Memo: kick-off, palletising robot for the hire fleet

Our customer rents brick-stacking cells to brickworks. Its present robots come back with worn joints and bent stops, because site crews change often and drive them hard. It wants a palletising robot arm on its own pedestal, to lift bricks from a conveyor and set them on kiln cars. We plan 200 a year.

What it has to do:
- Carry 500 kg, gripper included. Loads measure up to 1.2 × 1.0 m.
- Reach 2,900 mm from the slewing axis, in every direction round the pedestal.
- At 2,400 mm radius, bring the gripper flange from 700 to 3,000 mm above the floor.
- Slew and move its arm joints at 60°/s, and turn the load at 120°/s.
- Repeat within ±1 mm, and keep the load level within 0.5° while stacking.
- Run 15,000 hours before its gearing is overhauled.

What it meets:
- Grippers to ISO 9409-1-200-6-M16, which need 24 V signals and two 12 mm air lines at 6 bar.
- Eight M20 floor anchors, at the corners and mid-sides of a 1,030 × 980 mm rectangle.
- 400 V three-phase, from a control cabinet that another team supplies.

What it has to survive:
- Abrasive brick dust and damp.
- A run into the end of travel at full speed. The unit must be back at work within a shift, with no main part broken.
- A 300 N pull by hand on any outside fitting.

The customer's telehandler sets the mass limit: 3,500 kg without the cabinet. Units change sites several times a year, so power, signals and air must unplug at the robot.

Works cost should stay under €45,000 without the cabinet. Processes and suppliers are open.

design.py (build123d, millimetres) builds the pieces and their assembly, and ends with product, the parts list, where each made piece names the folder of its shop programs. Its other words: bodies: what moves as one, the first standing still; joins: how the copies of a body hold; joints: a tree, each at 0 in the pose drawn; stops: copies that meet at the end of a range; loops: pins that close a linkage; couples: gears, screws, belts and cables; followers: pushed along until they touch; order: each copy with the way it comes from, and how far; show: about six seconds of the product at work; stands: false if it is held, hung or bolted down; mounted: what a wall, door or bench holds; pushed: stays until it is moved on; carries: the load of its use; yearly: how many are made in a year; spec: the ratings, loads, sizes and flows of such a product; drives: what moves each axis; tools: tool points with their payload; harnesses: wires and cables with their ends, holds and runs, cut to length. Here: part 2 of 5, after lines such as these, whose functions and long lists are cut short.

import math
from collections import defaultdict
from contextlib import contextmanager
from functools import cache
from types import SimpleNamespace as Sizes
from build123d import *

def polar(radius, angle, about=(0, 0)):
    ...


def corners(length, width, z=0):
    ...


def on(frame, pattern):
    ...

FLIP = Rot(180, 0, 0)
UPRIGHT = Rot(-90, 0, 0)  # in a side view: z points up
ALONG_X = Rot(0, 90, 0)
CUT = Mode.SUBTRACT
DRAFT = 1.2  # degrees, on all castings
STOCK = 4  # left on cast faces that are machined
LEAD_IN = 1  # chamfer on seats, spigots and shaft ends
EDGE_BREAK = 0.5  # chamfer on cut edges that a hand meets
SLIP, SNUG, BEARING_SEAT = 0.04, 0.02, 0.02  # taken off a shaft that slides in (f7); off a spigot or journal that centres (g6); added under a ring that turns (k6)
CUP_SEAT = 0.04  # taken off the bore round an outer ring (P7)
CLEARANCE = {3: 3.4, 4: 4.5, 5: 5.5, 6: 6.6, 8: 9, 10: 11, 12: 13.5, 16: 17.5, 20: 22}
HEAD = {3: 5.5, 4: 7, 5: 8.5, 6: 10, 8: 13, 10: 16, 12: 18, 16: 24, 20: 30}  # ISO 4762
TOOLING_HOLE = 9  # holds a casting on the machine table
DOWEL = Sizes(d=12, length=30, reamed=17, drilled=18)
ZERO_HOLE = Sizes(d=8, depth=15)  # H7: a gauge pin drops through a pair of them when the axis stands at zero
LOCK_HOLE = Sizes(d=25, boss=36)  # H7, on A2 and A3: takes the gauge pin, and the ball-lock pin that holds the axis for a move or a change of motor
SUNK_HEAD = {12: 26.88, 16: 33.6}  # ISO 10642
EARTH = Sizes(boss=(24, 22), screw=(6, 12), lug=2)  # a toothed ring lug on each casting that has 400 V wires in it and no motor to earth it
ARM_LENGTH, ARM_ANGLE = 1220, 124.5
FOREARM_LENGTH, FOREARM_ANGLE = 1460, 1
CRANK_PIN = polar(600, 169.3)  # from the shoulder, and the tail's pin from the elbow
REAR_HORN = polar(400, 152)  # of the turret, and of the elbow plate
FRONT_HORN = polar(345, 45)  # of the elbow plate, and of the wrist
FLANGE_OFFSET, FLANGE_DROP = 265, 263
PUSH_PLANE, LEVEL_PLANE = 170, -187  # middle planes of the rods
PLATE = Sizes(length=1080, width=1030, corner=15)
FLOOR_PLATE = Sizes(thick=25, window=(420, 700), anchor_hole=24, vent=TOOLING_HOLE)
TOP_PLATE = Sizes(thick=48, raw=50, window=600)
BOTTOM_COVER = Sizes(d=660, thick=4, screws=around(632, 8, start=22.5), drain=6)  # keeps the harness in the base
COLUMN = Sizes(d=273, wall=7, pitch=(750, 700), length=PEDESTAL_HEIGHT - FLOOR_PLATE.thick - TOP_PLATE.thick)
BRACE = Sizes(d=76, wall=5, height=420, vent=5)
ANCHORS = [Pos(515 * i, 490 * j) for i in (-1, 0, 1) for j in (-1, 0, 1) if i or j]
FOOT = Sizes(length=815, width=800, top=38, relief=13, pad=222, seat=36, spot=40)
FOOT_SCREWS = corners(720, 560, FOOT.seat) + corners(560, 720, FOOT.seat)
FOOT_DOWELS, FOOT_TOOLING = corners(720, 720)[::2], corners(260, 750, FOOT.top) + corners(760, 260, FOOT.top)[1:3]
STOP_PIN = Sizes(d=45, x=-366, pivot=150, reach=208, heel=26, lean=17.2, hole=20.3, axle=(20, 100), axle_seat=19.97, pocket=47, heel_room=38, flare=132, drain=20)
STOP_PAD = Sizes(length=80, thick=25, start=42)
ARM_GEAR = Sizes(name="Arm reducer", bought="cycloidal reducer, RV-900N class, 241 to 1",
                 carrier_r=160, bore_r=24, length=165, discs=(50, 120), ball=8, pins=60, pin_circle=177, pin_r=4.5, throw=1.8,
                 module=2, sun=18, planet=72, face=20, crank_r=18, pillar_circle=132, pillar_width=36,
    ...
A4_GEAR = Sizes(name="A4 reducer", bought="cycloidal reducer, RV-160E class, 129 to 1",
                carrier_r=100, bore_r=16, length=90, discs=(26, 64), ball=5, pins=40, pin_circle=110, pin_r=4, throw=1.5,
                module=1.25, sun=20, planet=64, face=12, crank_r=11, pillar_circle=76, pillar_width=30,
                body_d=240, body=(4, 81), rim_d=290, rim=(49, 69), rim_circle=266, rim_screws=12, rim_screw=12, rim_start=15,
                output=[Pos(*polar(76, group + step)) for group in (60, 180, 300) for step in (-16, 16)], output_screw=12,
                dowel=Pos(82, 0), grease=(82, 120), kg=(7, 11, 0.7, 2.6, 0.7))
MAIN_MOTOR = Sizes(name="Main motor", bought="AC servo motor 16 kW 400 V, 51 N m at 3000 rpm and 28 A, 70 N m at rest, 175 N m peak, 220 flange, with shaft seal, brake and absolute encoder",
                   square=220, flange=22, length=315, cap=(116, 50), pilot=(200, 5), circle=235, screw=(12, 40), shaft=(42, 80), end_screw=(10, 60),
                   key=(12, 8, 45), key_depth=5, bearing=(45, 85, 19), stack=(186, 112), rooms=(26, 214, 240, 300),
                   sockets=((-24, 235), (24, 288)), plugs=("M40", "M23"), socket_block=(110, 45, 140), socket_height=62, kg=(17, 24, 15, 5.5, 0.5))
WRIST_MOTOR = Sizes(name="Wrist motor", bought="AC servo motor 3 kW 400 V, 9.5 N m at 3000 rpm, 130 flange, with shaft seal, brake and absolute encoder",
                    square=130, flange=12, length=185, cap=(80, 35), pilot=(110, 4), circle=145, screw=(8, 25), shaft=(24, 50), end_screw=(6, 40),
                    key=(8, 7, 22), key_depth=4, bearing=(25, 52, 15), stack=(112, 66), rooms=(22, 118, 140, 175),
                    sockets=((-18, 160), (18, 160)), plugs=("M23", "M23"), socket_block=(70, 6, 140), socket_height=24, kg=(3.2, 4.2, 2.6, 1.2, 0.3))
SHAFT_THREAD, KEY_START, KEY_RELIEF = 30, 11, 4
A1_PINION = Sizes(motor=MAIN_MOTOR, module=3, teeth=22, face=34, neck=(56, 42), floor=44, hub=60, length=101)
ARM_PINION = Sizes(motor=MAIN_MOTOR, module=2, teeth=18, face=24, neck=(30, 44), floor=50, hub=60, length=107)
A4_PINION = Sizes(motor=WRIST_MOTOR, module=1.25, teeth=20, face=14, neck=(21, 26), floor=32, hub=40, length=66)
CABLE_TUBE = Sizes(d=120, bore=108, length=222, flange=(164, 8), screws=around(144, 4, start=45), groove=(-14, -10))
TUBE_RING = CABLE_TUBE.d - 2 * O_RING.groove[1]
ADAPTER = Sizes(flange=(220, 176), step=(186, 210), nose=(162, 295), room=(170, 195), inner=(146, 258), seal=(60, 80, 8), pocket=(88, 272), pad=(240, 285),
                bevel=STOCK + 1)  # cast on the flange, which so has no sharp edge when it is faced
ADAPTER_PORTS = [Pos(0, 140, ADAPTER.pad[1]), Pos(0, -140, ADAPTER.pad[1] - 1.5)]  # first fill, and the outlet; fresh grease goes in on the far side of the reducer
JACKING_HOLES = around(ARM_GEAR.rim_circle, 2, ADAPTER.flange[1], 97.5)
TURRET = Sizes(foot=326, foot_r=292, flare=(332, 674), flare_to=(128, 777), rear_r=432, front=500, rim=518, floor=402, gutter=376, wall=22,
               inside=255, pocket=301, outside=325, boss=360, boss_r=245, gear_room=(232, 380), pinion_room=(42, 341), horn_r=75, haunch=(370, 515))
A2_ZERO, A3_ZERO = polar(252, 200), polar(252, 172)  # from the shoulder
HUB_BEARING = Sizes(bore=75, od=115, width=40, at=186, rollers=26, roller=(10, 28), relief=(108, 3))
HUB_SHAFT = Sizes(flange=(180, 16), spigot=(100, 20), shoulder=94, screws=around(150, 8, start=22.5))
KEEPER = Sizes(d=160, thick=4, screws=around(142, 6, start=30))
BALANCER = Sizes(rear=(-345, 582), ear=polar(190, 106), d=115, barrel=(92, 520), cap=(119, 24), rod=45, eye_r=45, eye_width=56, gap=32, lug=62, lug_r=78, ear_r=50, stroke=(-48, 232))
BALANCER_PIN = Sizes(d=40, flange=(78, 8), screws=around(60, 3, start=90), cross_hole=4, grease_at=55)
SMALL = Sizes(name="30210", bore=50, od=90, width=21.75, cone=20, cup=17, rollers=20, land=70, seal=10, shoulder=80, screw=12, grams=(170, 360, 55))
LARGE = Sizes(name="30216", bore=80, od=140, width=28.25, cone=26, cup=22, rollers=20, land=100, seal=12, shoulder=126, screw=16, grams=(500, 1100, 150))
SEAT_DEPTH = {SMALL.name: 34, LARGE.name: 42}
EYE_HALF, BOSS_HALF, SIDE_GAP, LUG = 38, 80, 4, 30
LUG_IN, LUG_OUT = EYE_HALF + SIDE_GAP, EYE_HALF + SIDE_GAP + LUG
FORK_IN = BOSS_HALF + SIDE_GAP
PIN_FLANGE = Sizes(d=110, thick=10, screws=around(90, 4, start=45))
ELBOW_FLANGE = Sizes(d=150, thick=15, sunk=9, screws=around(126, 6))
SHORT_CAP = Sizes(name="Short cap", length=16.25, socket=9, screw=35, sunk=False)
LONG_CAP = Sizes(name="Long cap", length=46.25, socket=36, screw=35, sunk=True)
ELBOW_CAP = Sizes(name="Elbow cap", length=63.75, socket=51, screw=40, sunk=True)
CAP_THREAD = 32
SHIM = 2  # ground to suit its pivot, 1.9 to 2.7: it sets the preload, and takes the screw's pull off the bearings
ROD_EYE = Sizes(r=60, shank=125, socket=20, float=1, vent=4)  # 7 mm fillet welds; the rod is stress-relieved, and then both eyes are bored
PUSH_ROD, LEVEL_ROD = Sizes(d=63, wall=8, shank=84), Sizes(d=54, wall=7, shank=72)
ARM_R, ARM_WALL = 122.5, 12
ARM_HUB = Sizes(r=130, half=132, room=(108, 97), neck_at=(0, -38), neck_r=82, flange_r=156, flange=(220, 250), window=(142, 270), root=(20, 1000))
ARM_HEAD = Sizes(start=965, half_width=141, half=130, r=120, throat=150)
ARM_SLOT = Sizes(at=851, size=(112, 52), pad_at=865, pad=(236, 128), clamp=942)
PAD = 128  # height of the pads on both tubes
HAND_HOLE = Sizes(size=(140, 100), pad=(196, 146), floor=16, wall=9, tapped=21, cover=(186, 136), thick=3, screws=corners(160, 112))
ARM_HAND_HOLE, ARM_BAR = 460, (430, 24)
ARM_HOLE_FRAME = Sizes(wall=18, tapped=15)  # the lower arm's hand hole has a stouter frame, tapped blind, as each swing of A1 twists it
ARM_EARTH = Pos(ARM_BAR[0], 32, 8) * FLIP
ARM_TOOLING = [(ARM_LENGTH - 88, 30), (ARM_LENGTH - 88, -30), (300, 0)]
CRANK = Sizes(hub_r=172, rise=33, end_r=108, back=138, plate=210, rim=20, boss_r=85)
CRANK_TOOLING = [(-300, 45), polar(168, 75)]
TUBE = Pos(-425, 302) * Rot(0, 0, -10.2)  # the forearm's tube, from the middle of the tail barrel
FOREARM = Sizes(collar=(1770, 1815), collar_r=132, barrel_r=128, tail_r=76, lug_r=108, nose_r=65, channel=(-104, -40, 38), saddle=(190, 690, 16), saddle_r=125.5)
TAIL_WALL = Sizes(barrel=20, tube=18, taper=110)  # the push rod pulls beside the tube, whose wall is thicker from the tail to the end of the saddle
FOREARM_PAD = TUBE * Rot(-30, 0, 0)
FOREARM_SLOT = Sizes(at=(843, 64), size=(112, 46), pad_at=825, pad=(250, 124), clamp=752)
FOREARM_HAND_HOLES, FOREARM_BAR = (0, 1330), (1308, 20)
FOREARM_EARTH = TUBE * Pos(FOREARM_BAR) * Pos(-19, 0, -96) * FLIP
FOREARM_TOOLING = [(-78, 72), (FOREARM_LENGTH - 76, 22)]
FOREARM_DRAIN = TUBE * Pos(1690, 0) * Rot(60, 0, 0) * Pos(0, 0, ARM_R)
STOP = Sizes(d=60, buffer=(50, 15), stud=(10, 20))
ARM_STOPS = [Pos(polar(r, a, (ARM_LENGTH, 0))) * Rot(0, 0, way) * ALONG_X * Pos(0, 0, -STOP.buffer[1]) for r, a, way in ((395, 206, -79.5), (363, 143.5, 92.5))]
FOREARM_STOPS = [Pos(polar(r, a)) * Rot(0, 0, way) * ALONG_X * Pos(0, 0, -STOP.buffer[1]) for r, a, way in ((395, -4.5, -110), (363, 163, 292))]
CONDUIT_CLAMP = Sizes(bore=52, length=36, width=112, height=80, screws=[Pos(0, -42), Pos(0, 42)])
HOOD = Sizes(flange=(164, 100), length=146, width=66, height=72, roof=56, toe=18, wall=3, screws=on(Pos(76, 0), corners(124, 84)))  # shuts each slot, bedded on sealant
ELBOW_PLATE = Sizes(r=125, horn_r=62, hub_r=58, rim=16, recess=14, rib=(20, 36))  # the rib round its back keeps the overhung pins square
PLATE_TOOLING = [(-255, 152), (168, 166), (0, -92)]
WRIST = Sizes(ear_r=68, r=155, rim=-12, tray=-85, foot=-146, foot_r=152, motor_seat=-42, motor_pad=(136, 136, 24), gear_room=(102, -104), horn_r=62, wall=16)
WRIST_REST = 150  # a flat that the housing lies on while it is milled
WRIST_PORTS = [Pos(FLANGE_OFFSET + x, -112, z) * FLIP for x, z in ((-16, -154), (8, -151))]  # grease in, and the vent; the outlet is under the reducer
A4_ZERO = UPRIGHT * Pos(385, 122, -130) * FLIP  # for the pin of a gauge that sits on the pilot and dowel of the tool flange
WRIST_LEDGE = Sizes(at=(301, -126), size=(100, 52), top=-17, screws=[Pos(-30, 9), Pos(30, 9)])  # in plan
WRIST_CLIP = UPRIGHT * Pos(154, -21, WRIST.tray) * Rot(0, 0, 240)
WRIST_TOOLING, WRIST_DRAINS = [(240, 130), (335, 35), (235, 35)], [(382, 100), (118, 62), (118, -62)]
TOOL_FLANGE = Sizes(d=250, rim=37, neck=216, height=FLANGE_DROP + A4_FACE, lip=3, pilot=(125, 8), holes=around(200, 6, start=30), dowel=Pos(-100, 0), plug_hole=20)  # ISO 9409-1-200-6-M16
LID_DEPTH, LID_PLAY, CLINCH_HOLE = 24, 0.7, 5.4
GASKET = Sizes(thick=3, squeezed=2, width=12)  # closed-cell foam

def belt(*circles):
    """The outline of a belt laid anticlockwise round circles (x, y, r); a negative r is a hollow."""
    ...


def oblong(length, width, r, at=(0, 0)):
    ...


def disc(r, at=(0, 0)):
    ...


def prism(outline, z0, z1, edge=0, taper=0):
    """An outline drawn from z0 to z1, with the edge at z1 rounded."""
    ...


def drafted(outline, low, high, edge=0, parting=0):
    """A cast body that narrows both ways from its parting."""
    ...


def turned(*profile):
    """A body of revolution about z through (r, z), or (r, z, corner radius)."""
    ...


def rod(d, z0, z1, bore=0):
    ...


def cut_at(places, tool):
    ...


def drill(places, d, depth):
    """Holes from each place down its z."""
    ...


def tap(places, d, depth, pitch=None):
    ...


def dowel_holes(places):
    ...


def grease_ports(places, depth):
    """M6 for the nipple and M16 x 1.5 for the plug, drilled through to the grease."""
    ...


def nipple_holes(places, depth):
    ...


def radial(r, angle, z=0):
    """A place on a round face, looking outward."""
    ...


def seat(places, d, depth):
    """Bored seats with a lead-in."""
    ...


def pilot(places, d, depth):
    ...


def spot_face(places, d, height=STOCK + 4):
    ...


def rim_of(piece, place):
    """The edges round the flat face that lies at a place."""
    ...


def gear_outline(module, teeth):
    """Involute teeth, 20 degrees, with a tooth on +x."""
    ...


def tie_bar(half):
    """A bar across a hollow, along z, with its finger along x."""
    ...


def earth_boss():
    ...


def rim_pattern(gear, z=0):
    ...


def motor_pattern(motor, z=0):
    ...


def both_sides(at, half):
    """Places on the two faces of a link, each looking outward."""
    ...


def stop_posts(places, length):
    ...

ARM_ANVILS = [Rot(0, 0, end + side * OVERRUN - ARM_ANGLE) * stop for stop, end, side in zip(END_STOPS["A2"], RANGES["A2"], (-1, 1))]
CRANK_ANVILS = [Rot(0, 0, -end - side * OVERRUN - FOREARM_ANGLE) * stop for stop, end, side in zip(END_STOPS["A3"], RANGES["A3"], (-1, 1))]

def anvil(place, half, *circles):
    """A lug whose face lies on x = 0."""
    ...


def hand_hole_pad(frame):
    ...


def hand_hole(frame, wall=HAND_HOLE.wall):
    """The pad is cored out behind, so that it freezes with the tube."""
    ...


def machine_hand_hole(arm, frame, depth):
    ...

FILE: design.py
def lower_arm_skin():
    hub, head, b = ARM_HUB, ARM_HEAD, BALANCER
    with BuildPart() as skin:
        add(ALONG_X * Rot(0, 0, 90) * rod(2 * ARM_R, 0, head.start + 60))
        add(drafted(disc(hub.r), -hub.half, hub.half - 2, 6))
        add(drafted(disc(HUB_SHAFT.flange[0] / 2 + 6), 0, hub.half + STOCK))
        add(Pos(hub.neck_at) * FLIP * turned((0, hub.half - 4), (hub.neck_r + 7, hub.half - 4), (hub.neck_r, hub.half + 14, 20), (hub.neck_r, hub.flange[0] - 6, 8),
                                             (hub.neck_r + 8, hub.flange[0] + 2), (0, hub.flange[0] + 2)))
        add(prism(disc(hub.flange_r + 1), -hub.flange[0], -hub.flange[1] - STOCK, taper=DRAFT))
        add(Rot(0, 0, -ARM_ANGLE) * prism(belt((0, 0, 90), (*A2_ZERO, LOCK_HOLE.boss)), -hub.flange[0] - 6, 2 - hub.flange[1], 3, DRAFT))
        anvil(ARM_ANVILS[0], 42, (8, 44, 8), (-120, -66, -120), (-66, -183, 8), (120, -190, 8), (28, 44, 8))
        anvil(ARM_ANVILS[1], 49, (8, -44, 8), (28, -44, 8), (60, 100, 45), (30, 240, 8), (-60, 165, 8), (-40, 70, -40))
        edge = head.half_width - 40
        add(drafted(belt((head.start + 40, -edge, 40), (1110, -edge + 55, 90), (ARM_LENGTH, 0, head.r), (1110, edge - 55, 90), (head.start + 40, edge, 40)),
                    -head.half - 2, head.half + 2, 30))
        add(drafted(oblong(*ARM_SLOT.pad, 32, (ARM_SLOT.pad_at, 0)), 0, PAD + 4, 5))
        add(drafted(belt((*b.ear, b.ear_r), (-50, 60, 45), (70, 60, 40)), -b.lug, b.lug + 2, 5))
        hand_hole_pad(Pos(ARM_HAND_HOLE, 0))
        stop_posts(ARM_STOPS, 100)
    return skin.part


def hub_window():
    """A slot round the hub's barrel, with round ends."""
    hub, (first, last), half = ARM_HUB, ARM_HUB.window, BALANCER.gap - 6
    inner, outer = hub.room[0] - 20, hub.r + 60
    with BuildPart() as window:
        with BuildSketch(Plane.XZ.rotated((0, 0, first))):
            with Locations(((inner + outer) / 2, 0)):
                Rectangle(outer - inner, 2 * half)
        revolve(axis=Axis.Z, revolution_arc=last - first)
        add([radial(0, angle) * rod(2 * half + 2, inner - 2, outer + 2) for angle in hub.window])
    return window.part


def lower_arm_room():
    hub, head = ARM_HUB, ARM_HEAD
    with BuildPart() as room:
        end = ARM_LENGTH - head.throat - 22
        add(ALONG_X * Rot(0, 0, 90) * turned((0, 50), (ARM_R - hub.root[0], 50, 20), (ARM_R - ARM_WALL, hub.root[1]), (ARM_R - ARM_WALL, end, 25), (0, end)))
        add(drafted(disc(hub.room[0]), -hub.room[1], hub.room[1], 12))
        add(Pos(hub.neck_at) * FLIP * turned((0, 0), (56, 0), (54, hub.flange[0] - 4, 16), (0, hub.flange[0] - 4)))
        add(cored_bore(HUB_SHAFT.spigot[0], 0, hub.half + 50))
        add([hub_window(), ARM_ANVILS[0] * prism(belt((54, -128, 22), (44, -80, 14)), -50, 8, 8, 3)])
        add(ARM_ANVILS[1] * prism(belt((50, 80, 15), (26, 140, 22)), 50, -10, 8, 3))
        add(drafted(oblong(62, 232, 16, (ARM_LENGTH - head.throat - 55, 0)), -104, 104, 14))
        add(drafted(belt((135, 141, 14), (100, 270, 20), (-170, 270, 20), (-130, 78, 14), (0, 0, -hub.r - 3)), -BALANCER.gap, BALANCER.gap, 8))
        add(drafted(oblong(ARM_SLOT.size[0] + 6, ARM_SLOT.size[1] + 6, 24, (ARM_SLOT.at, 0)), 0, PAD + 50))
        hand_hole(Pos(ARM_HAND_HOLE, 0), ARM_HOLE_FRAME.wall)
        add([Pos(ARM_BAR[0], 0, ARM_BAR[1]) * UPRIGHT * tie_bar(ARM_R), ARM_EARTH * earth_boss()], mode=CUT)
    return room.part


def lower_arm_gap():
    return drafted(oblong(330, 380, 20, (ARM_LENGTH - ARM_HEAD.throat + 165, 0)), -FORK_IN, FORK_IN, 10)


ARM_FLANGE = Pos(0, 0, -ARM_HUB.flange[1]) * FLIP
ARM_DATUM = Pos(0, 0, ARM_HUB.half)
ARM_NIPPLE = ARM_FLANGE * Pos(*polar(*ARM_GEAR.grease), ARM_HUB.flange[0] - ARM_HUB.flange[1]) * FLIP
ARM_ZERO = Rot(0, 0, -ARM_ANGLE) * Pos(*A2_ZERO, 2 - ARM_HUB.flange[1]) * FLIP
ARM_EAR_FACE = Pos(*BALANCER.ear, BALANCER.lug)
ARM_ELBOW_FACE, ARM_CAP_FACE = Pos(ARM_LENGTH, 0, -ARM_HEAD.half) * FLIP, Pos(ARM_LENGTH, 0, ARM_HEAD.half + 2)
ARM_CLAMP = Pos(ARM_SLOT.clamp, 0, PAD + 4)
ARM_HOOD = ARM_CLAMP * Rot(0, 0, 180) * Pos(CONDUIT_CLAMP.length / 2, 0)


def make_lower_arm():
    with BuildPart() as arm:
        add(lower_arm_skin())
        add([lower_arm_room(), lower_arm_gap()], mode=CUT)
        spot_face([ARM_FLANGE], 2 * ARM_HUB.flange_r + 10)
        seat([ARM_FLANGE], ARM_GEAR.spigot[0], ARM_GEAR.spigot[1] + 2)
        tap(on(ARM_FLANGE, ARM_GEAR.output), 16, 35)
        dowel_holes([ARM_FLANGE * ARM_GEAR.dowel])
        nipple_holes([ARM_NIPPLE], 35)
        drill([ARM_ZERO], LOCK_HOLE.d, 24)
        spot_face([ARM_DATUM], HUB_SHAFT.flange[0] + 20)
        seat([ARM_DATUM], HUB_SHAFT.spigot[0], ARM_HUB.half - ARM_HUB.room[1] + 1)
        tap(on(ARM_DATUM, HUB_SHAFT.screws), 12, 22)
        spot_face([ARM_EAR_FACE], BALANCER_PIN.flange[0] + 4)
        seat([ARM_EAR_FACE], BALANCER_PIN.d, 2 * BALANCER.lug + 2)
        drill([ARM_EAR_FACE], BALANCER_PIN.d - 0.3, 2 * BALANCER.lug + 2)
        tap(on(ARM_EAR_FACE, BALANCER_PIN.screws), 6, 15)
        spot_face([ARM_ELBOW_FACE], ELBOW_FLANGE.d + 4)
        seat([ARM_ELBOW_FACE, ARM_CAP_FACE], LARGE.land, ARM_HEAD.half)
        tap(on(ARM_ELBOW_FACE, ELBOW_FLANGE.screws), 8, 18)
        machine_hand_hole(arm, Pos(ARM_HAND_HOLE, 0), ARM_HOLE_FRAME.tapped)
        tap(on(ARM_CLAMP, CONDUIT_CLAMP.screws), 8, 16)
        tap(on(ARM_HOOD, HOOD.screws), 4, 10)
        tap([ARM_EARTH], *EARTH.screw)
        tap(ARM_STOPS, STOP.stud[0], STOP.stud[1] + 3)
        drill([face for at in ARM_TOOLING for face in both_sides(at, ARM_HEAD.half + 2)], TOOLING_HOLE, 56)
    return arm.part


def tail_outline(barrel_r, end_r):
    return belt((TUBE.position.X, TUBE.position.Y, barrel_r), (*CRANK_PIN, end_r))


def forearm_saddle():
    """A raised band under the tube, which spreads the load of the elbow lug."""
    (start, end, top), r = FOREARM.saddle, FOREARM.saddle_r
    with BuildPart() as saddle:
        add(ALONG_X * Rot(0, 0, 90) * rod(2 * r, start - 10, end + 10))
        add(drafted(oblong(end - start, 2 * r, 30, ((start + end) / 2, top - r)), -r - 10, r + 10), mode=Mode.INTERSECT)
    return saddle.part


def forearm_skin():
    f = FOREARM
    with BuildPart() as skin:
        add(TUBE * ALONG_X * Rot(0, 0, 90) * turned((0, 0), (ARM_R, 0), (ARM_R, f.collar[0] - 14, 20), (f.collar_r, f.collar[0], 10), (f.collar_r, f.collar[1], 16), (0, f.collar[1] + 4)))
        add(TUBE * forearm_saddle())
        add(TUBE * drafted(disc(f.barrel_r), 2 - PAD, PUSH_PLANE + LUG_OUT - 10, 3))
        add(prism(tail_outline(f.barrel_r - 2, f.tail_r), PUSH_PLANE + LUG_IN, PUSH_PLANE + LUG_OUT, 6, DRAFT))
        add(prism(tail_outline(f.barrel_r - 12, f.tail_r), PUSH_PLANE - LUG_IN, PUSH_PLANE - LUG_OUT, 5, DRAFT))
        add(drafted(belt((0, 0, f.lug_r), (172, 18, -56), (225, 125, 30), (-225, 205, 30), (-182, 72, -62)), 2 - BOSS_HALF, BOSS_HALF - 2, 10))
        nose = [(TUBE * Pos(f.collar[1] - 30, y)).position for y in (72, -88)]
        add(drafted(belt((FOREARM_LENGTH, 0, f.nose_r), *[(p.X, p.Y, 14) for p in nose]), 2 - BOSS_HALF, BOSS_HALF - 2, 5))
        add([drafted(disc(r, at), -BOSS_HALF - STOCK, BOSS_HALF + STOCK) for r, at in ((f.lug_r - 16, (0, 0)), (f.nose_r - 7, (FOREARM_LENGTH, 0)))])
        length, width = FOREARM_SLOT.pad
        add(FOREARM_PAD * prism(oblong(length + 56, width + 48, 50, (FOREARM_SLOT.pad_at, 0)), PAD - 44, PAD, 6, 32))
        for x in FOREARM_HAND_HOLES:
            hand_hole_pad(TUBE * Pos(x, 0))
        stop_posts(FOREARM_STOPS, 90)
    return skin.part


def forearm_room():
    f, tail = FOREARM, TAIL_WALL
    low, high, half = f.channel
    with BuildPart() as room:
        add(ALONG_X * Rot(0, 0, 90) * turned((0, 0), (ARM_R - tail.tube, 0), (ARM_R - tail.tube, f.saddle[1]), (ARM_R - ARM_WALL, f.saddle[1] + tail.taper),
                                             (ARM_R - ARM_WALL, f.collar[1] - 22, 25), (0, f.collar[1] - 22)))
        add(drafted(disc(f.barrel_r - tail.barrel), 22 - PAD, PUSH_PLANE + LUG_IN, 12))
        add(drafted(oblong(280, high - low, 24, (f.collar[1] + 40, (low + high) / 2)), -half, half, 18))
        add(drafted(oblong(90, 84, 20, (f.collar[1] - 18, 12)), -52, 52, 12))
        add(TUBE.inverse() * drafted(belt((-84, 72, 11), (0, 0, -84), (88, 50, 11), (80, 135, 28), (-72, 160, 28)), -50, 50, 8))
        add(drafted(oblong(FOREARM_SLOT.size[0] + 6, FOREARM_SLOT.size[1] + 6, 24, FOREARM_SLOT.at), 0, PAD + 50))
        for x in FOREARM_HAND_HOLES:
            hand_hole(Pos(x, 0))
        add([Pos(FOREARM_BAR) * tie_bar(ARM_R), TUBE.inverse() * FOREARM_EARTH * earth_boss()], mode=CUT)
    return TUBE * room.part


TAIL_FACE = Pos(*CRANK_PIN, PUSH_PLANE - LUG_OUT + 2) * FLIP  # on the crank too
FOREARM_CLAMP = FOREARM_PAD * Pos(FOREARM_SLOT.clamp, 0, PAD)
FOREARM_HOOD = FOREARM_CLAMP * Pos(CONDUIT_CLAMP.length / 2, 0)
FOREARM_NIPPLES = (radial(FOREARM.lug_r, 200), 48), (Pos(FOREARM_LENGTH, 0) * radial(FOREARM.nose_r, 60), 28)
FOREARM_PIVOTS = (((0, 0), LARGE, 2 * FOREARM.lug_r - 26), ((FOREARM_LENGTH, 0), SMALL, 2 * FOREARM.nose_r - 8))


def cored_bore(d, low, high, parting=0):
    return drafted(disc(d / 2 - STOCK), low, high, parting=parting)


def forearm_bores():
    return Compound([Pos(at) * cored_bore(bearing.shoulder, -BOSS_HALF - 40, BOSS_HALF + 40) for at, bearing, _ in FOREARM_PIVOTS])


def machine_pin_seat(face, depth):
    spot_face([face], PIN_FLANGE.d + 4)
    seat([face], SMALL.land, depth)
    tap(on(face, PIN_FLANGE.screws), 8, LUG + 2)


def make_forearm():
    with BuildPart() as arm:
        add(forearm_skin())
        add(forearm_room(), mode=CUT)
        for at, bearing, boss in FOREARM_PIVOTS:
            faces = both_sides(at, BOSS_HALF)
            spot_face(faces, boss)
            seat(faces, bearing.od - CUP_SEAT, SEAT_DEPTH[bearing.name])
            add(Pos(at) * rod(bearing.shoulder, -BOSS_HALF, BOSS_HALF), mode=CUT)
        machine_pin_seat(TAIL_FACE, 2 * LUG_OUT)
        for x in FOREARM_HAND_HOLES:
            machine_hand_hole(arm, TUBE * Pos(x, 0), HAND_HOLE.tapped)
        tap(on(FOREARM_CLAMP, CONDUIT_CLAMP.screws), 8, 16)
        tap(on(FOREARM_HOOD, HOOD.screws), 4, 10)
        for place, depth in FOREARM_NIPPLES:
            nipple_holes([place], depth)
        drill([FOREARM_DRAIN], TOOLING_HOLE, ARM_WALL + 2)
        tap([FOREARM_EARTH], *EARTH.screw)
        tap(FOREARM_STOPS, STOP.stud[0], STOP.stud[1] + 3)
        drill([Pos(*at, BOSS_HALF) for at in FOREARM_TOOLING], TOOLING_HOLE, 2 * BOSS_HALF)
    return arm.part


def crank_hub(inset=0):
    return [(0, y, CRANK.hub_r - inset) for y in (0, CRANK.rise)]


def crank_outline(inset=0):
    return belt(*crank_hub(inset), (*CRANK_PIN, CRANK.end_r - inset), (-290, -100, -85 - inset))


def crank_skin():
    c = CRANK
    with BuildPart() as skin:
        add(drafted(crank_outline(), c.back, PUSH_PLANE + LUG_OUT, 8, PUSH_PLANE))
        for place, outline in zip(CRANK_ANVILS, (belt((8, -42, 8), (28, -42, 8), (110, 80, 8), (8, 100, 8)), oblong(36, 112, 8, (18, 0)))):
            add(place * drafted(outline, -50, 50, 3, PUSH_PLANE - place.position.Z))
        with BuildSketch(mode=Mode.PRIVATE) as pocket:
            add(belt(*crank_hub(c.rim), (-452, 40, 22), (-290, -100, -85 - c.rim)))
        add(prism(pocket.sketch, c.back - 1, c.plate, 8, 3), mode=CUT)
        add(prism(disc(c.boss_r), c.plate + 2, HUB_BEARING.at - STOCK, taper=3))
        add(prism(belt((*CRANK_PIN, c.end_r - 12), (-540, 72, 56)), PUSH_PLANE, PUSH_PLANE - LUG_OUT, 6, DRAFT))
        add(prism(disc(ARM_HUB.flange_r), PUSH_PLANE + LUG_OUT - 2, ARM_HUB.flange[1] + STOCK, taper=DRAFT))
    return skin.part


def crank_gap():
    reach = [(*polar(r, angle, CRANK_PIN), size) for r, angle, size in ((400, 15, 42), (250, 85, 50), (170, 168, 55))]
    return drafted(belt((*CRANK_PIN, ROD_EYE.r + 15), *reach), PUSH_PLANE - LUG_IN, PUSH_PLANE + LUG_IN, 4, PUSH_PLANE)


def crank_bore():
    return cored_bore(ARM_GEAR.spigot[0], CRANK.back - 40, ARM_HUB.flange[1] + 40, PUSH_PLANE)


CRANK_FLANGE = Pos(0, 0, ARM_HUB.flange[1])
CRANK_NIPPLE = Pos(*polar(*ARM_GEAR.grease), CRANK.plate) * FLIP
CRANK_ZERO = Rot(0, 0, -FOREARM_ANGLE) * Pos(*A3_ZERO, PUSH_PLANE + LUG_OUT)
CRANK_SEAT = Pos(0, 0, HUB_BEARING.at) * FLIP


def make_crank():
    """It rides on the A3 reducer, and holds the bearing of the lower arm's hub shaft."""
    with BuildPart() as crank:
        add(crank_skin())
        add(crank_gap(), mode=CUT)
        spot_face([CRANK_FLANGE], 2 * ARM_HUB.flange_r + 10)
        seat([CRANK_FLANGE], ARM_GEAR.spigot[0], ARM_HUB.flange[1] - CRANK.plate + 1)
        nipple_holes([CRANK_NIPPLE], 45)
        drill([CRANK_ZERO], LOCK_HOLE.d, 34)
        spot_face([CRANK_SEAT], 2 * CRANK.boss_r + 4)
        seat([CRANK_SEAT], HUB_BEARING.od - CUP_SEAT, HUB_BEARING.width)
        add(CRANK_SEAT * rod(HUB_BEARING.relief[0], -HUB_BEARING.width - HUB_BEARING.relief[1], 0), mode=CUT)
        tap(on(CRANK_SEAT, KEEPER.screws), 6, 14)
        tap(on(CRANK_FLANGE, ARM_GEAR.output), 16, 45)
        dowel_holes([CRANK_FLANGE * ARM_GEAR.dowel])
        machine_pin_seat(TAIL_FACE, 2 * LUG_OUT)
        drill([Pos(*at, PUSH_PLANE + LUG_OUT) for at in CRANK_TOOLING], TOOLING_HOLE, 40)
    return crank.part


PLATE_BACK = LEVEL_PLANE - LUG_OUT
PLATE_HORN_FACES = [Pos(*horn, PLATE_BACK - ELBOW_PLATE.rib[1] + 2) * FLIP for horn in (REAR_HORN, FRONT_HORN)]
PLATE_NIPPLE = radial(ELBOW_PLATE.hub_r + 1.2, 80, LEVEL_PLANE)


def elbow_plate_outline(inset=0):
    p = ELBOW_PLATE
    return belt((0, 0, p.r - inset), (*FRONT_HORN, p.horn_r - inset), (-95, 660, -460 - inset), (*REAR_HORN, p.horn_r - inset), (-455, -215, -345 - inset))


def elbow_plate_recess(rim):
    r = ELBOW_PLATE.horn_r
    with BuildSketch() as recess:
        add(elbow_plate_outline(rim))
        with Locations(REAR_HORN, FRONT_HORN):
            Circle(r, mode=CUT)
        fillet([v for v in recess.vertices() if any(abs(math.dist((v.X, v.Y), horn) - r) < 0.01 for horn in (REAR_HORN, FRONT_HORN))], 10)
    return recess.sketch


def elbow_plate_skin():
    p, face, back = ELBOW_PLATE, LEVEL_PLANE - LUG_IN, PLATE_BACK - ELBOW_PLATE.rib[1]
    with BuildPart() as skin:
        add(drafted(elbow_plate_outline(), back, face, 4, PLATE_BACK))
        add([prism(elbow_plate_recess(p.rim), face + 1, face - p.recess, 4, 3), prism(elbow_plate_recess(p.rib[0]), back - 1, PLATE_BACK, 4, 3)], mode=CUT)
        add(turned((0, PLATE_BACK + 5), (p.hub_r + 20, PLATE_BACK + 5), (p.hub_r + 2, face - 4, 12), (p.hub_r, LEVEL_PLANE + EYE_HALF + STOCK), (0, LEVEL_PLANE + EYE_HALF + STOCK)))
    return skin.part


def elbow_plate_bore():
    return cored_bore(SMALL.shoulder, PLATE_BACK - 40, LEVEL_PLANE + EYE_HALF + 40, PLATE_BACK)


PLATE_HUB_FACE = Pos(0, 0, LEVEL_PLANE + EYE_HALF)
PLATE_BACK_FACE = Pos(0, 0, PLATE_BACK + 2) * FLIP


def make_elbow_plate():
    with BuildPart() as plate:
        add(elbow_plate_skin())
        spot_face([PLATE_HUB_FACE], 2 * ELBOW_PLATE.hub_r + 10)
        seat([PLATE_HUB_FACE], SMALL.od - CUP_SEAT, SEAT_DEPTH[SMALL.name])
        spot_face([PLATE_BACK_FACE], PIN_FLANGE.d + 4)
        seat([PLATE_BACK_FACE], SMALL.od - CUP_SEAT, SEAT_DEPTH[SMALL.name] + LUG_OUT - EYE_HALF - 2)
        add(rod(SMALL.shoulder, PLATE_BACK, 0), mode=CUT)
        for face in PLATE_HORN_FACES:
            machine_pin_seat(face, LUG + ELBOW_PLATE.rib[1])
        nipple_holes([PLATE_NIPPLE], 30)
        drill([Pos(*at, PLATE_BACK) * FLIP for at in PLATE_TOOLING], TOOLING_HOLE, LUG)
    return plate.part


A4_AXIS = Pos(FLANGE_OFFSET, 0) * UPRIGHT
WRIST_HORN_IN = LEVEL_PLANE + LUG_OUT


def wrist_horn_outline(more=0):
    return belt((*FRONT_HORN, WRIST.horn_r + more), (185, -40, 20 + more), (392, -40, 20 + more))


def wrist_skin():
    w, ear = WRIST, FORK_IN + LUG
    with BuildPart() as skin:
        add(drafted(belt((0, 0, w.ear_r + 2), (215, -110, 20), (440, -110, 20), (440, w.rim - 20, 20), (262, w.rim + 100, -100)), -w.r - 5, w.r + 5))
        plan = belt((-90, 10 - ear, 10), (70, -ear - 60, -60), (FLANGE_OFFSET, 0, w.r), (FLANGE_OFFSET + 94, 96, 58), (190, 74, 80), (70, ear + 60, -60), (-90, ear - 10, 10))
        add(UPRIGHT * prism(plan, -200, 100), mode=Mode.INTERSECT)
        add(A4_AXIS * rod(2 * w.foot_r, w.foot - STOCK, w.tray))
        add(prism(wrist_horn_outline(), WRIST_HORN_IN, LEVEL_PLANE + LUG_IN, 5, DRAFT))
        split(bisect_by=Plane.XY.offset(WRIST_REST), keep=Keep.BOTTOM)
    return skin.part


def wrist_room():
    w = WRIST
    far = -WRIST_HORN_IN - 2
    with BuildPart() as room:
        # the far wall swells from its ear to the A4 axis, behind the bend that leads out to the horn
        plan = belt((60, 10 - FORK_IN, 8), (70, -FORK_IN - 86, -88), (FLANGE_OFFSET, -13, w.r - w.wall - 13), (FLANGE_OFFSET + 100, far - 30, 30),
                    (FLANGE_OFFSET, far - 30, 30), (60, FORK_IN - 12, 8))
        add(UPRIGHT * prism(plan, 90, w.tray, 5))
        add(A4_AXIS * prism(oblong(*w.motor_pad), w.tray - 5, w.motor_seat + STOCK), mode=CUT)
        add(UPRIGHT * prism(oblong(*WRIST_LEDGE.size, 8, WRIST_LEDGE.at), w.tray - 5, w.rim), mode=CUT)
        add(drafted(oblong(240, 300, 20, (-14, -30)), -FORK_IN, FORK_IN))
        add(A4_AXIS * turned((0, w.foot - 20), (A4_GEAR.body_d / 2 - STOCK, w.foot - 20), (A4_GEAR.body_d / 2 - STOCK, w.foot + 16), (w.gear_room[0], w.gear_room[1], 5),
                             (48, w.gear_room[1]), (48, w.motor_seat + 20), (0, w.motor_seat + 20)))
    return room.part


WRIST_FOOT = A4_AXIS * Pos(0, 0, WRIST.foot) * FLIP
WRIST_MOTOR_FACE = A4_AXIS * Pos(0, 0, WRIST.motor_seat)
WRIST_EAR_FACE = Pos(0, 0, 2 - FORK_IN - LUG) * FLIP
WRIST_HORN_FACE = Pos(*FRONT_HORN, WRIST_HORN_IN - 2) * Rot(0, 0, -20)  # the screw heads clear the forearm when it hangs furthest down
WRIST_LEDGE_FACE = UPRIGHT * Pos(*WRIST_LEDGE.at, WRIST_LEDGE.top)


def make_wrist_housing():
    with BuildPart() as housing:
        add(wrist_skin())
        add(wrist_room(), mode=CUT)
        spot_face([WRIST_FOOT], 2 * WRIST.r + 10)
        chamfer(rim_of(housing, WRIST_FOOT), EDGE_BREAK)
        pilot([WRIST_FOOT], A4_GEAR.body_d, 13)
        tap(on(WRIST_FOOT, rim_pattern(A4_GEAR)), 12, 24)
        add(WRIST_MOTOR_FACE * prism(oblong(138, 138, 5), 0, STOCK + 1), mode=CUT)
        chamfer(rim_of(housing, WRIST_MOTOR_FACE), EDGE_BREAK)
        pilot([WRIST_MOTOR_FACE], WRIST_MOTOR.pilot[0], WRIST_MOTOR.pilot[1] + 1)
        tap(on(WRIST_MOTOR_FACE, motor_pattern(WRIST_MOTOR)), 8, 18)
        machine_pin_seat(WRIST_EAR_FACE, 2 * (FORK_IN + LUG))
        machine_pin_seat(WRIST_HORN_FACE, LUG)
        add(WRIST_LEDGE_FACE * prism(oblong(WRIST_LEDGE.size[0] + 14, WRIST_LEDGE.size[1] + 14, 10), 0, STOCK + 4), mode=CUT)
        tap(on(WRIST_LEDGE_FACE, WRIST_LEDGE.screws), 8, 18)
        tap([WRIST_CLIP], 6, 12)
        grease_ports(WRIST_PORTS, 56)
        drill([A4_ZERO], ZERO_HOLE.d, ZERO_HOLE.depth)
        drill([Pos(*at, WRIST_HORN_IN) for at in WRIST_TOOLING], TOOLING_HOLE, LUG + 1)
        drill([UPRIGHT * Pos(*at, WRIST.tray) for at in WRIST_DRAINS], TOOLING_HOLE, 66)
    return housing.part


def adapter_pad(inset=0):
    return oblong(ADAPTER.pad[0] - 2 * inset, ADAPTER.pad[0] - 2 * inset, 45 - inset)


def adapter_skin():
    a, foot, top = ADAPTER, ARM_GEAR.rim[1] - STOCK, ADAPTER.flange[1] + STOCK
    with BuildPart() as skin:
        add(turned((0, foot), (a.flange[0] + 1 - a.bevel, foot), (a.flange[0] + 1, foot + a.bevel), (a.flange[0], top - a.bevel), (a.flange[0] - a.bevel, top),
                   (a.step[0] + 1, top, 2), (a.step[0], a.step[1], 8), (a.nose[0] + 3, a.step[1], 8), (a.nose[0], a.pad[1], 4), (0, a.pad[1])))
        add(prism(adapter_pad(), a.pad[1], a.nose[1] + STOCK, taper=DRAFT))
        add(turned((0, a.nose[1] + STOCK), (a.pocket[0] + 2, a.nose[1] + STOCK), (*a.pocket, 4), (0, a.pocket[1])), mode=CUT)
    return skin.part


def adapter_room():
    a, foot, r = ADAPTER, ARM_GEAR.rim[1] - STOCK, ARM_GEAR.body_d / 2 - STOCK
    return turned((0, foot - 40), (r - 2, foot - 40), (r, foot), (r, ARM_GEAR.body[1] + 6, 3), (a.room[0] + 1, ARM_GEAR.body[1] + 6, 3), (*a.room, 4), (a.inner[0] + 2, a.room[1], 8),
                  (*a.inner, 2), (29, a.inner[1]), (27, a.nose[1] + 20), (0, a.nose[1] + 20))


ADAPTER_FOOT = Pos(0, 0, ARM_GEAR.rim[1]) * FLIP
ADAPTER_LEDGE = Pos(0, 0, ADAPTER.flange[1] + STOCK)
ADAPTER_NOSE = Pos(0, 0, ADAPTER.nose[1])
ADAPTER_SEAL = Pos(0, 0, ADAPTER.pocket[1])


def make_motor_adapter():
    a = ADAPTER
    with BuildPart() as adapter:
        add(adapter_skin())
        add(adapter_room(), mode=CUT)
        spot_face([ADAPTER_FOOT, ADAPTER_NOSE], 2 * a.flange[0] + 10)
        add(rod(2 * a.flange[0] + 10, a.flange[1], a.flange[1] + STOCK + 1, 2 * a.step[0] + 8), mode=CUT)
        chamfer(rim_of(adapter, ADAPTER_NOSE) + rim_of(adapter, ADAPTER_LEDGE), EDGE_BREAK)
        pilot([ADAPTER_FOOT], ARM_GEAR.body_d, ARM_GEAR.body[1] - ARM_GEAR.rim[1] + 1)
        pilot([ADAPTER_NOSE], MAIN_MOTOR.pilot[0], MAIN_MOTOR.pilot[1] + 1)
        seat([ADAPTER_SEAL], a.seal[1], a.seal[2] + 1)
        add(rod(a.seal[0] + 6, a.inner[1] - 1, a.pocket[1]), mode=CUT)
        drill(rim_pattern(ARM_GEAR, a.flange[1]), CLEARANCE[12], 32)
        tap(JACKING_HOLES, 10, 35)
        tap(on(ADAPTER_NOSE, motor_pattern(MAIN_MOTOR)), 12, 24)
        grease_ports(ADAPTER_PORTS, 38)
    return adapter.part


# ======== Pedestal
def floor_plate_outline():
    with BuildSketch() as outline:
        RectangleRounded(PLATE.length, PLATE.width, PLATE.corner)
        RectangleRounded(*FLOOR_PLATE.window, 60, mode=CUT)
    return outline.sketch

def make_floor_plate():
    top = Pos(0, 0, FLOOR_PLATE.thick)
    with BuildPart() as plate:
        extrude(floor_plate_outline(), amount=FLOOR_PLATE.thick)
        drill(on(top, ANCHORS), FLOOR_PLATE.anchor_hole, FLOOR_PLATE.thick + 1)
        chamfer(plate.faces().filter_by(Plane.XY).edges(), EDGE_BREAK)
        drill(on(top, corners(*COLUMN.pitch)), FLOOR_PLATE.vent, FLOOR_PLATE.thick)
    return plate.part


def top_plate_outline():
    with BuildSketch() as outline:
        RectangleRounded(PLATE.length, PLATE.width, PLATE.corner)
        Circle(TOP_PLATE.window / 2, mode=CUT)  # room for the A1 loop, and a way to the screws of the carrier
    return outline.sketch


def make_top_plate():
    top = Pos(0, 0, TOP_PLATE.thick)
    with BuildPart() as plate:
        extrude(top_plate_outline(), amount=TOP_PLATE.thick)
        chamfer(rim_of(plate, top) + rim_of(plate, FLIP), EDGE_BREAK)
        tap(on(top * Pos(0, 0, -FOOT.seat), FOOT_SCREWS), 20, TOP_PLATE.thick + 5)
        dowel_holes(on(top, FOOT_DOWELS))
        drill(on(top, TOP_PLATE_VENTS), TOOLING_HOLE, TOP_PLATE.thick)
        tap(on(FLIP, BOTTOM_COVER.screws), 6, 14)
    return plate.part


TOP_PLATE_VENTS = corners(620, 620)


def make_column():
    with BuildPart() as column:
        with BuildSketch():
            Circle(COLUMN.d / 2)
            Circle(COLUMN.d / 2 - COLUMN.wall, mode=CUT)
        extrude(amount=COLUMN.length)
    return column.part


def make_brace():
    with BuildPart() as brace:
        with BuildSketch(Plane.YZ):
            Circle(BRACE.d / 2)
            Circle(BRACE.d / 2 - BRACE.wall, mode=CUT)
        extrude(amount=COLUMN.pitch[0] / 2, both=True)
        with GridLocations(COLUMN.pitch[0], 0, 2, 1):
            Cylinder(COLUMN.d / 2 + 0.1, 2 * BRACE.d, mode=CUT)
        drill([FLIP * Pos(0, 0, BRACE.d / 2)], BRACE.vent, 2 * BRACE.wall)
    return brace.part


# ======== Rods
def rod_eye_outline(size):
    with BuildSketch() as outline:
        Circle(ROD_EYE.r)
        Rectangle(ROD_EYE.shank, size.shank, align=(Align.MIN, Align.CENTER))
        fillet([v for v in outline.vertices() if 0 < v.X < ROD_EYE.r], 30)
        fillet(outline.vertices().group_by(Axis.X)[-1], 2)
    return outline.sketch


ROD_SOCKET = Pos(ROD_EYE.shank, 0) * ALONG_X
EYE_NIPPLE = radial(ROD_EYE.r, 65)


def make_rod_eye(size):
    with BuildPart() as eye:
        extrude(rod_eye_outline(size), amount=EYE_HALF, both=True)
        seat(both_sides((0, 0), EYE_HALF), SMALL.od - CUP_SEAT, SEAT_DEPTH[SMALL.name])
        Hole(SMALL.shoulder / 2)
        seat([ROD_SOCKET], size.d + 0.2, ROD_EYE.socket)
        nipple_holes([EYE_NIPPLE], 22)
    return eye.part


def make_push_rod_eye():
    return make_rod_eye(PUSH_ROD)


def make_level_rod_eye():
    return make_rod_eye(LEVEL_ROD)


TUBE_START = ROD_EYE.shank - ROD_EYE.socket + ROD_EYE.float


def rod_vent(size):
    return Pos(TUBE_START + 80, 0, -size.d / 2) * FLIP


def make_rod_tube(size, centres):
    with BuildPart() as tube:
        with BuildSketch(Plane.YZ.offset(TUBE_START)):
            Circle(size.d / 2)
            Circle(size.d / 2 - size.wall, mode=CUT)
        extrude(amount=centres - 2 * TUBE_START)
        drill([rod_vent(size)], ROD_EYE.vent, size.wall + 2)
    return tube.part


def make_push_rod_tube():
    return make_rod_tube(PUSH_ROD, ARM_LENGTH)


def make_lower_rod_tube():
    return make_rod_tube(LEVEL_ROD, ARM_LENGTH)


def make_upper_rod_tube():
    return make_rod_tube(LEVEL_ROD, FOREARM_LENGTH)


# ======== Turned pieces: each profile is (r, z)
def cone_back(bearing, half):
    """From the middle of a boss to the back of each inner ring."""
    return half - SEAT_DEPTH[bearing.name] + bearing.width


def journal(bearing, half, reach, cap, start=0):
    """A seal land and a seat for two bearings and the cap, from z = start down, for a boss whose middle is reach below z = 0."""
    land, seat_r, back = (bearing.land - SLIP) / 2, (bearing.bore - SNUG) / 2, cone_back(bearing, half)
    end = SHIM - reach - back - cap.socket
    return [(land, start), (land, back - reach + 3), (land - LEAD_IN, back - reach), (seat_r, back - reach), (seat_r, end + LEAD_IN), (seat_r - LEAD_IN, end)]


def flange_profile(d, thick):
    return [(d / 2 - LEAD_IN, thick), (d / 2, thick - LEAD_IN), (d / 2, 0)]


ROD_REACH, WRIST_REACH, TURRET_REACH = LUG_OUT - 2, FORK_IN + LUG - 2, TURRET.outside - 2 + LEVEL_PLANE
PLATE_REACH, HORN_REACH = -LEVEL_PLANE - ARM_HEAD.half, ROD_REACH + ELBOW_PLATE.rib[1]


def pin_profile(half, reach, cap):
    return flange_profile(PIN_FLANGE.d, PIN_FLANGE.thick) + journal(SMALL, half, reach, cap)


def solid(profile):
    return turned((0, profile[0][1]), *profile, (0, profile[-1][1]))


def make_pin(half, reach, cap):
    profile = pin_profile(half, reach, cap)
    with BuildPart() as pin:
        add(solid(profile))
        tap([Pos(0, 0, profile[-1][1]) * FLIP], SMALL.screw, CAP_THREAD)
        drill(on(Pos(0, 0, PIN_FLANGE.thick), PIN_FLANGE.screws), CLEARANCE[8], PIN_FLANGE.thick)
    return pin.part


def make_rod_pin():
    return make_pin(EYE_HALF, ROD_REACH, SHORT_CAP)


def make_fork_pin():
    return make_pin(EYE_HALF, ROD_REACH, LONG_CAP)


def make_plate_pin():
    return make_pin(EYE_HALF, HORN_REACH, SHORT_CAP)


def make_turret_pin():
    return make_pin(EYE_HALF, TURRET_REACH, SHORT_CAP)


def make_wrist_shaft():
    return make_pin(BOSS_HALF, WRIST_REACH, LONG_CAP)


def elbow_shaft_profile():
    stub = [(r, -z) for r, z in journal(SMALL, EYE_HALF, PLATE_REACH, LONG_CAP, -ELBOW_FLANGE.thick)]
    return stub[::-1] + flange_profile(ELBOW_FLANGE.d, ELBOW_FLANGE.thick) + journal(LARGE, BOSS_HALF, ARM_HEAD.half, ELBOW_CAP)


def make_elbow_shaft():
    profile, screws = elbow_shaft_profile(), on(Pos(0, 0, ELBOW_FLANGE.thick), ELBOW_FLANGE.screws)
    with BuildPart() as shaft:
        add(solid(profile))
        tap([Pos(0, 0, profile[0][1])], SMALL.screw, CAP_THREAD)
        tap([Pos(0, 0, profile[-1][1]) * FLIP], LARGE.screw, CAP_THREAD)
        drill(screws, CLEARANCE[8], ELBOW_FLANGE.thick)
        cut_at(screws, rod(HEAD[8] + 2, -ELBOW_FLANGE.sunk, 0))
    return shaft.part


def cap_profiles(bearing, cap):
    """Outside and inside, from the outer face."""
    land, hole, head, socket, length = (bearing.land - SLIP) / 2, CLEARANCE[bearing.screw] / 2, SUNK_HEAD[bearing.screw] / 2, (bearing.bore + SNUG) / 2, cap.length
    outside = [(land - LEAD_IN, length), (land, length - LEAD_IN), (land, 3), (land - LEAD_IN, 0)]
    mouth = [(head, length), (hole, length + hole - head)] if cap.sunk else [(hole, length)]
    return outside, mouth + [(hole, cap.socket), (socket, cap.socket), (socket, 0.5), (socket + 0.5, 0)]


def make_ring(outside, inside):
    with BuildPart() as ring:
        with BuildSketch(Plane.XZ):
            Polygon(*outside, *inside[::-1], align=None)
        revolve(axis=Axis.Z)
    return ring.part


def make_short_cap():
    return make_ring(*cap_profiles(SMALL, SHORT_CAP))


def make_long_cap():
    return make_ring(*cap_profiles(SMALL, LONG_CAP))


def make_elbow_cap():
    return make_ring(*cap_profiles(LARGE, ELBOW_CAP))


def shim_blank(bearing):
    return sheet(SHIM, pierced(disc((bearing.bore - 1) / 2), ([Pos()], CLEARANCE[bearing.screw])))


def make_pivot_shim():
    return folded(shim_blank(SMALL))


def make_elbow_shim():
    return folded(shim_blank(LARGE))


def balancer_pin_profile():
    r, end = (BALANCER_PIN.d - SLIP) / 2, -2 * BALANCER.lug
    return flange_profile(*BALANCER_PIN.flange) + [(r, 0), (r, end + LEAD_IN), (r - LEAD_IN, end)]


PIN_NIPPLE, PIN_CROSS_HOLE = Pos(0, 0, BALANCER_PIN.flange[1]), radial(BALANCER_PIN.d / 2, 90, -BALANCER_PIN.grease_at)  # grease for the bush


def make_balancer_pin():
    with BuildPart() as pin:
        add(solid(balancer_pin_profile()))
        tap([Pos(0, 0, -2 * BALANCER.lug) * FLIP], 12, 20)  # for the drift that guides it in
        nipple_holes([PIN_NIPPLE], BALANCER_PIN.flange[1] + BALANCER_PIN.grease_at + 3)
        drill([PIN_CROSS_HOLE], BALANCER_PIN.cross_hole, BALANCER_PIN.d / 2)
        drill(on(Pos(0, 0, BALANCER_PIN.flange[1]), BALANCER_PIN.screws), CLEARANCE[6], BALANCER_PIN.flange[1])
    return pin.part


def stop_pin_profile():
    r, top, heel = STOP_PIN.d / 2, STOP_PIN.reach, -STOP_PIN.heel
    return [(r - LEAD_IN, top), (r, top - LEAD_IN), (r, heel + 3), (r - 3, heel)]


def make_stop_pin():
    with BuildPart() as pin:
        add(solid(stop_pin_profile()))
        drill([radial(STOP_PIN.d / 2, 0)], STOP_PIN.hole, STOP_PIN.d + 1)
    return pin.part


def make_stop_pad():
    with BuildPart() as pad:
        Box(STOP_PAD.thick, STOP_PAD.length, STOP_PIN.d, align=(Align.MIN, Align.CENTER, Align.CENTER))
    return pad.part


def hub_shaft_profile():
    """From the journal's end to the spigot's; the flange stands on z = 0."""
    b, s = HUB_BEARING, HUB_SHAFT
    journal_r, spigot_r, start, end = (b.bore - SNUG) / 2, (s.spigot[0] - SNUG) / 2, b.at - ARM_HUB.half - 2, b.at + b.width - ARM_HUB.half + 4
    stub = [(journal_r - 2, end), (journal_r, end - 2), (journal_r, start - 4), (s.shoulder / 2, start - 14), (s.shoulder / 2, s.flange[1] + 6), (s.shoulder / 2 + 6, s.flange[1])]
    return stub + flange_profile(*s.flange) + [(spigot_r, 0), (spigot_r, LEAD_IN - s.spigot[1]), (spigot_r - LEAD_IN, -s.spigot[1])]


def make_hub_shaft():
    with BuildPart() as shaft:
        add(solid(hub_shaft_profile()))
        drill(on(Pos(0, 0, HUB_SHAFT.flange[1]), HUB_SHAFT.screws), CLEARANCE[12], HUB_SHAFT.flange[1])
    return shaft.part


def cable_tube_profiles():
    c = CABLE_TUBE
    r, end = (c.d - SNUG) / 2, c.flange[1] - c.length
    outside = flange_profile(*c.flange) + [(r, 0), (r, end + 4), (r - 1.5, end)]
    return outside, [(c.bore / 2 + 3, c.flange[1]), (c.bore / 2, c.flange[1] - 3), (c.bore / 2, end + 2), (c.bore / 2 + 2, end)]


def make_cable_tube():
    with BuildPart() as tube:
        add(make_ring(*cable_tube_profiles()))
        add(rod(CABLE_TUBE.flange[0], *CABLE_TUBE.groove, TUBE_RING), mode=CUT)
        drill(on(Pos(0, 0, CABLE_TUBE.flange[1]), CABLE_TUBE.screws), CLEARANCE[6], CABLE_TUBE.flange[1])
    return tube.part


def pinion_profiles(p):
    """From the hub's mouth to the toothed end at z = 0."""
    tip, neck, hub, bore, screw = p.module * (p.teeth + 2) / 2, p.neck[0] / 2, p.hub / 2, p.motor.shaft[0] / 2, p.motor.end_screw[0]
    # Teeth that lie below the hub have a cone behind them: the hob runs out over it, and it leads the seal on
    shoulder = [(hub, p.floor + 4), (hub - 1.5, p.floor), (max(bore + 1.5, tip), p.neck[1])] if tip < hub else [(hub, p.neck[1])]
    outside = [(hub - 0.5, p.length), (hub, p.length - 0.5), *shoulder, (neck, p.neck[1]), (neck, p.face), (tip, p.face), (tip, LEAD_IN), (tip - LEAD_IN, 0)]
    hole, head = CLEARANCE[screw] / 2, HEAD[screw] / 2 + 0.5
    return outside, [(bore + 0.5, p.length), (bore, p.length - 0.5), (bore, p.floor), (hole, p.floor), (hole, screw), (head, screw), (head, 0)]


def key_top(motor):
    return motor.shaft[0] / 2 + motor.key[1] - motor.key_depth + 0.3


def key_relief(p):
    """Diameter and ends of the groove into which the keyway's tool runs out."""
    end = p.floor + KEY_START - 1
    return 2 * key_top(p.motor) + 0.4, end - KEY_RELIEF, end


def make_pinion(p):
    with BuildPart() as pinion:
        extrude(gear_outline(p.module, p.teeth), amount=p.face, dir=(0, 0, 1))
        add(rod(p.hub + 1, p.face, p.length))
        add(make_ring(*pinion_profiles(p)), mode=Mode.INTERSECT)
        add(rod(*key_relief(p)), mode=CUT)
        with Locations((0, 0, key_relief(p)[2])):
            Box(key_top(p.motor), p.motor.key[0], p.length, align=(Align.MIN, Align.CENTER, Align.MIN), mode=CUT)  # DIN 6885, cut stroke by stroke with a single-tooth broach
    return pinion.part


def make_a1_pinion():
    return make_pinion(A1_PINION)


def make_arm_pinion():
    return make_pinion(ARM_PINION)


def make_a4_pinion():
    return make_pinion(A4_PINION)


def tool_flange_profiles():
    f = TOOL_FLANGE
    r, neck, top, pilot, recess = f.d / 2, f.neck / 2, f.rim - f.height, f.pilot[0] / 2, A4_GEAR.carrier_r
    outside = [(neck, f.lip), (neck, top), (r - 2, top), (r, top - 2), (r, 2 - f.height), (r - 2, -f.height)]
    inside = [(recess + 0.5, f.lip), (recess, f.lip - 0.5), (recess, 0), (25, 0), (25, f.pilot[1] - f.height), (pilot, f.pilot[1] - f.height), (pilot, LEAD_IN - f.height), (pilot + LEAD_IN, -f.height)]
    return outside, inside


TOOL_FACE = Pos(0, 0, -TOOL_FLANGE.height) * FLIP


def make_tool_flange():
    with BuildPart() as flange:
        add(make_ring(*tool_flange_profiles()))
        drill(on(TOOL_FACE, A4_GEAR.output), CLEARANCE[12], TOOL_FLANGE.height)
        cut_at(on(TOOL_FACE, A4_GEAR.output), rod(HEAD[12] + 2, -TOOL_FLANGE.height / 2, 0))
        drill([TOOL_FACE * A4_GEAR.dowel], DOWEL.d, TOOL_FLANGE.height)
        drill([Pos(polar(*A4_GEAR.grease))], TOOL_FLANGE.plug_hole, TOOL_FLANGE.height)
        tap(on(TOOL_FACE, TOOL_FLANGE.holes), 16, 24)
        dowel_holes([TOOL_FACE * TOOL_FLANGE.dowel])
    return flange.part


# ======== Sheet metal: a flat base, flanges folded up from its edges, and holes tapped or drilled afterwards
def pierced(outline, *holes):
    """An outline less round holes, each set given as (places, d)."""
    with BuildSketch() as blank:
        add(outline)
        for places, d in holes:
            with Locations(*places):
                Circle(d / 2, mode=CUT)
    return blank.sketch


def sheet(thick, base, flanges=(), taps=(), drilled=()):
    return Sizes(thick=thick, base=base, flanges=flanges, taps=taps, drilled=drilled)


def flange(at, width, outline, radius, angle=90):
    """at: the middle of the bend's start, with y away from the base; the outline starts at y = 0."""
    return Sizes(at=at, width=width, outline=outline, radius=radius, angle=angle)


def strip(width, length, r=0):
    with BuildSketch() as outline:
        Rectangle(width, length, align=(Align.CENTER, Align.MIN))
        if r:
            fillet(outline.vertices().group_by(Axis.Y)[-1], r)
    return outline.sketch


def folded(blank):
    with BuildPart() as part:
        extrude(blank.base, amount=blank.thick, dir=(0, 0, 1))
        for f in blank.flanges:
            hinge = Axis((0, 0, blank.thick + f.radius), (1, 0, 0))
            add(f.at * Solid.revolve(Plane.XZ * strip(f.width, blank.thick).face(), f.angle, hinge))
            add(f.at * prism(f.outline, 0, blank.thick).rotate(hinge, f.angle))
        for places, d in (*blank.taps, *blank.drilled):
            cut_at(places, rod(d, -blank.thick - 0.1, 0.1))
    return part.part


def tray(length, width, depth, thick, holes=(), wall_holes=((), (), (), ())):
    """A box folded from one blank; its walls lie toward +y, -y, +x and -x."""
    bend = 2 * thick  # the corner seams are caulked after coating
    flat = (length - 2 * bend, width - 2 * bend)
    with BuildSketch() as floor:
        Rectangle(*flat)
    walls = [flange(Rot(0, 0, turn) * Pos(0, across / 2), along, pierced(strip(along + 2 * thick - 0.6, depth - bend), *pierce), thick)
             for (turn, along, across), pierce in zip(((0, *flat), (180, *flat), (-90, *flat[::-1]), (90, *flat[::-1])), wall_holes)]
    return sheet(thick, pierced(floor.sketch, *holes), walls)


LID_SCREW_DROP = 11


def lid_screws(box, out=0):
    return [Pos(box.lid_screw, side * (box.width / 2 + out), box.depth - LID_SCREW_DROP) * Rot(-90 * side, 0, 0) for side in (1, -1)]


def lid_blank(box):
    holes = [(([Pos(side * box.lid_screw, LID_SCREW_DROP)], CLEARANCE[4]),) for side in (1, -1)]
    return tray(box.length + 2 * (box.thick + LID_PLAY), box.width + 2 * (box.thick + LID_PLAY), LID_DEPTH, box.thick, wall_holes=(*holes, (), ()))


def gasket_blank(box):
    with BuildSketch() as frame:
        RectangleRounded(box.length - 1, box.width - 1, 1)
        RectangleRounded(box.length - 2 * GASKET.width, box.width - 2 * GASKET.width, 5, mode=CUT)
    return sheet(GASKET.thick, frame.sketch)
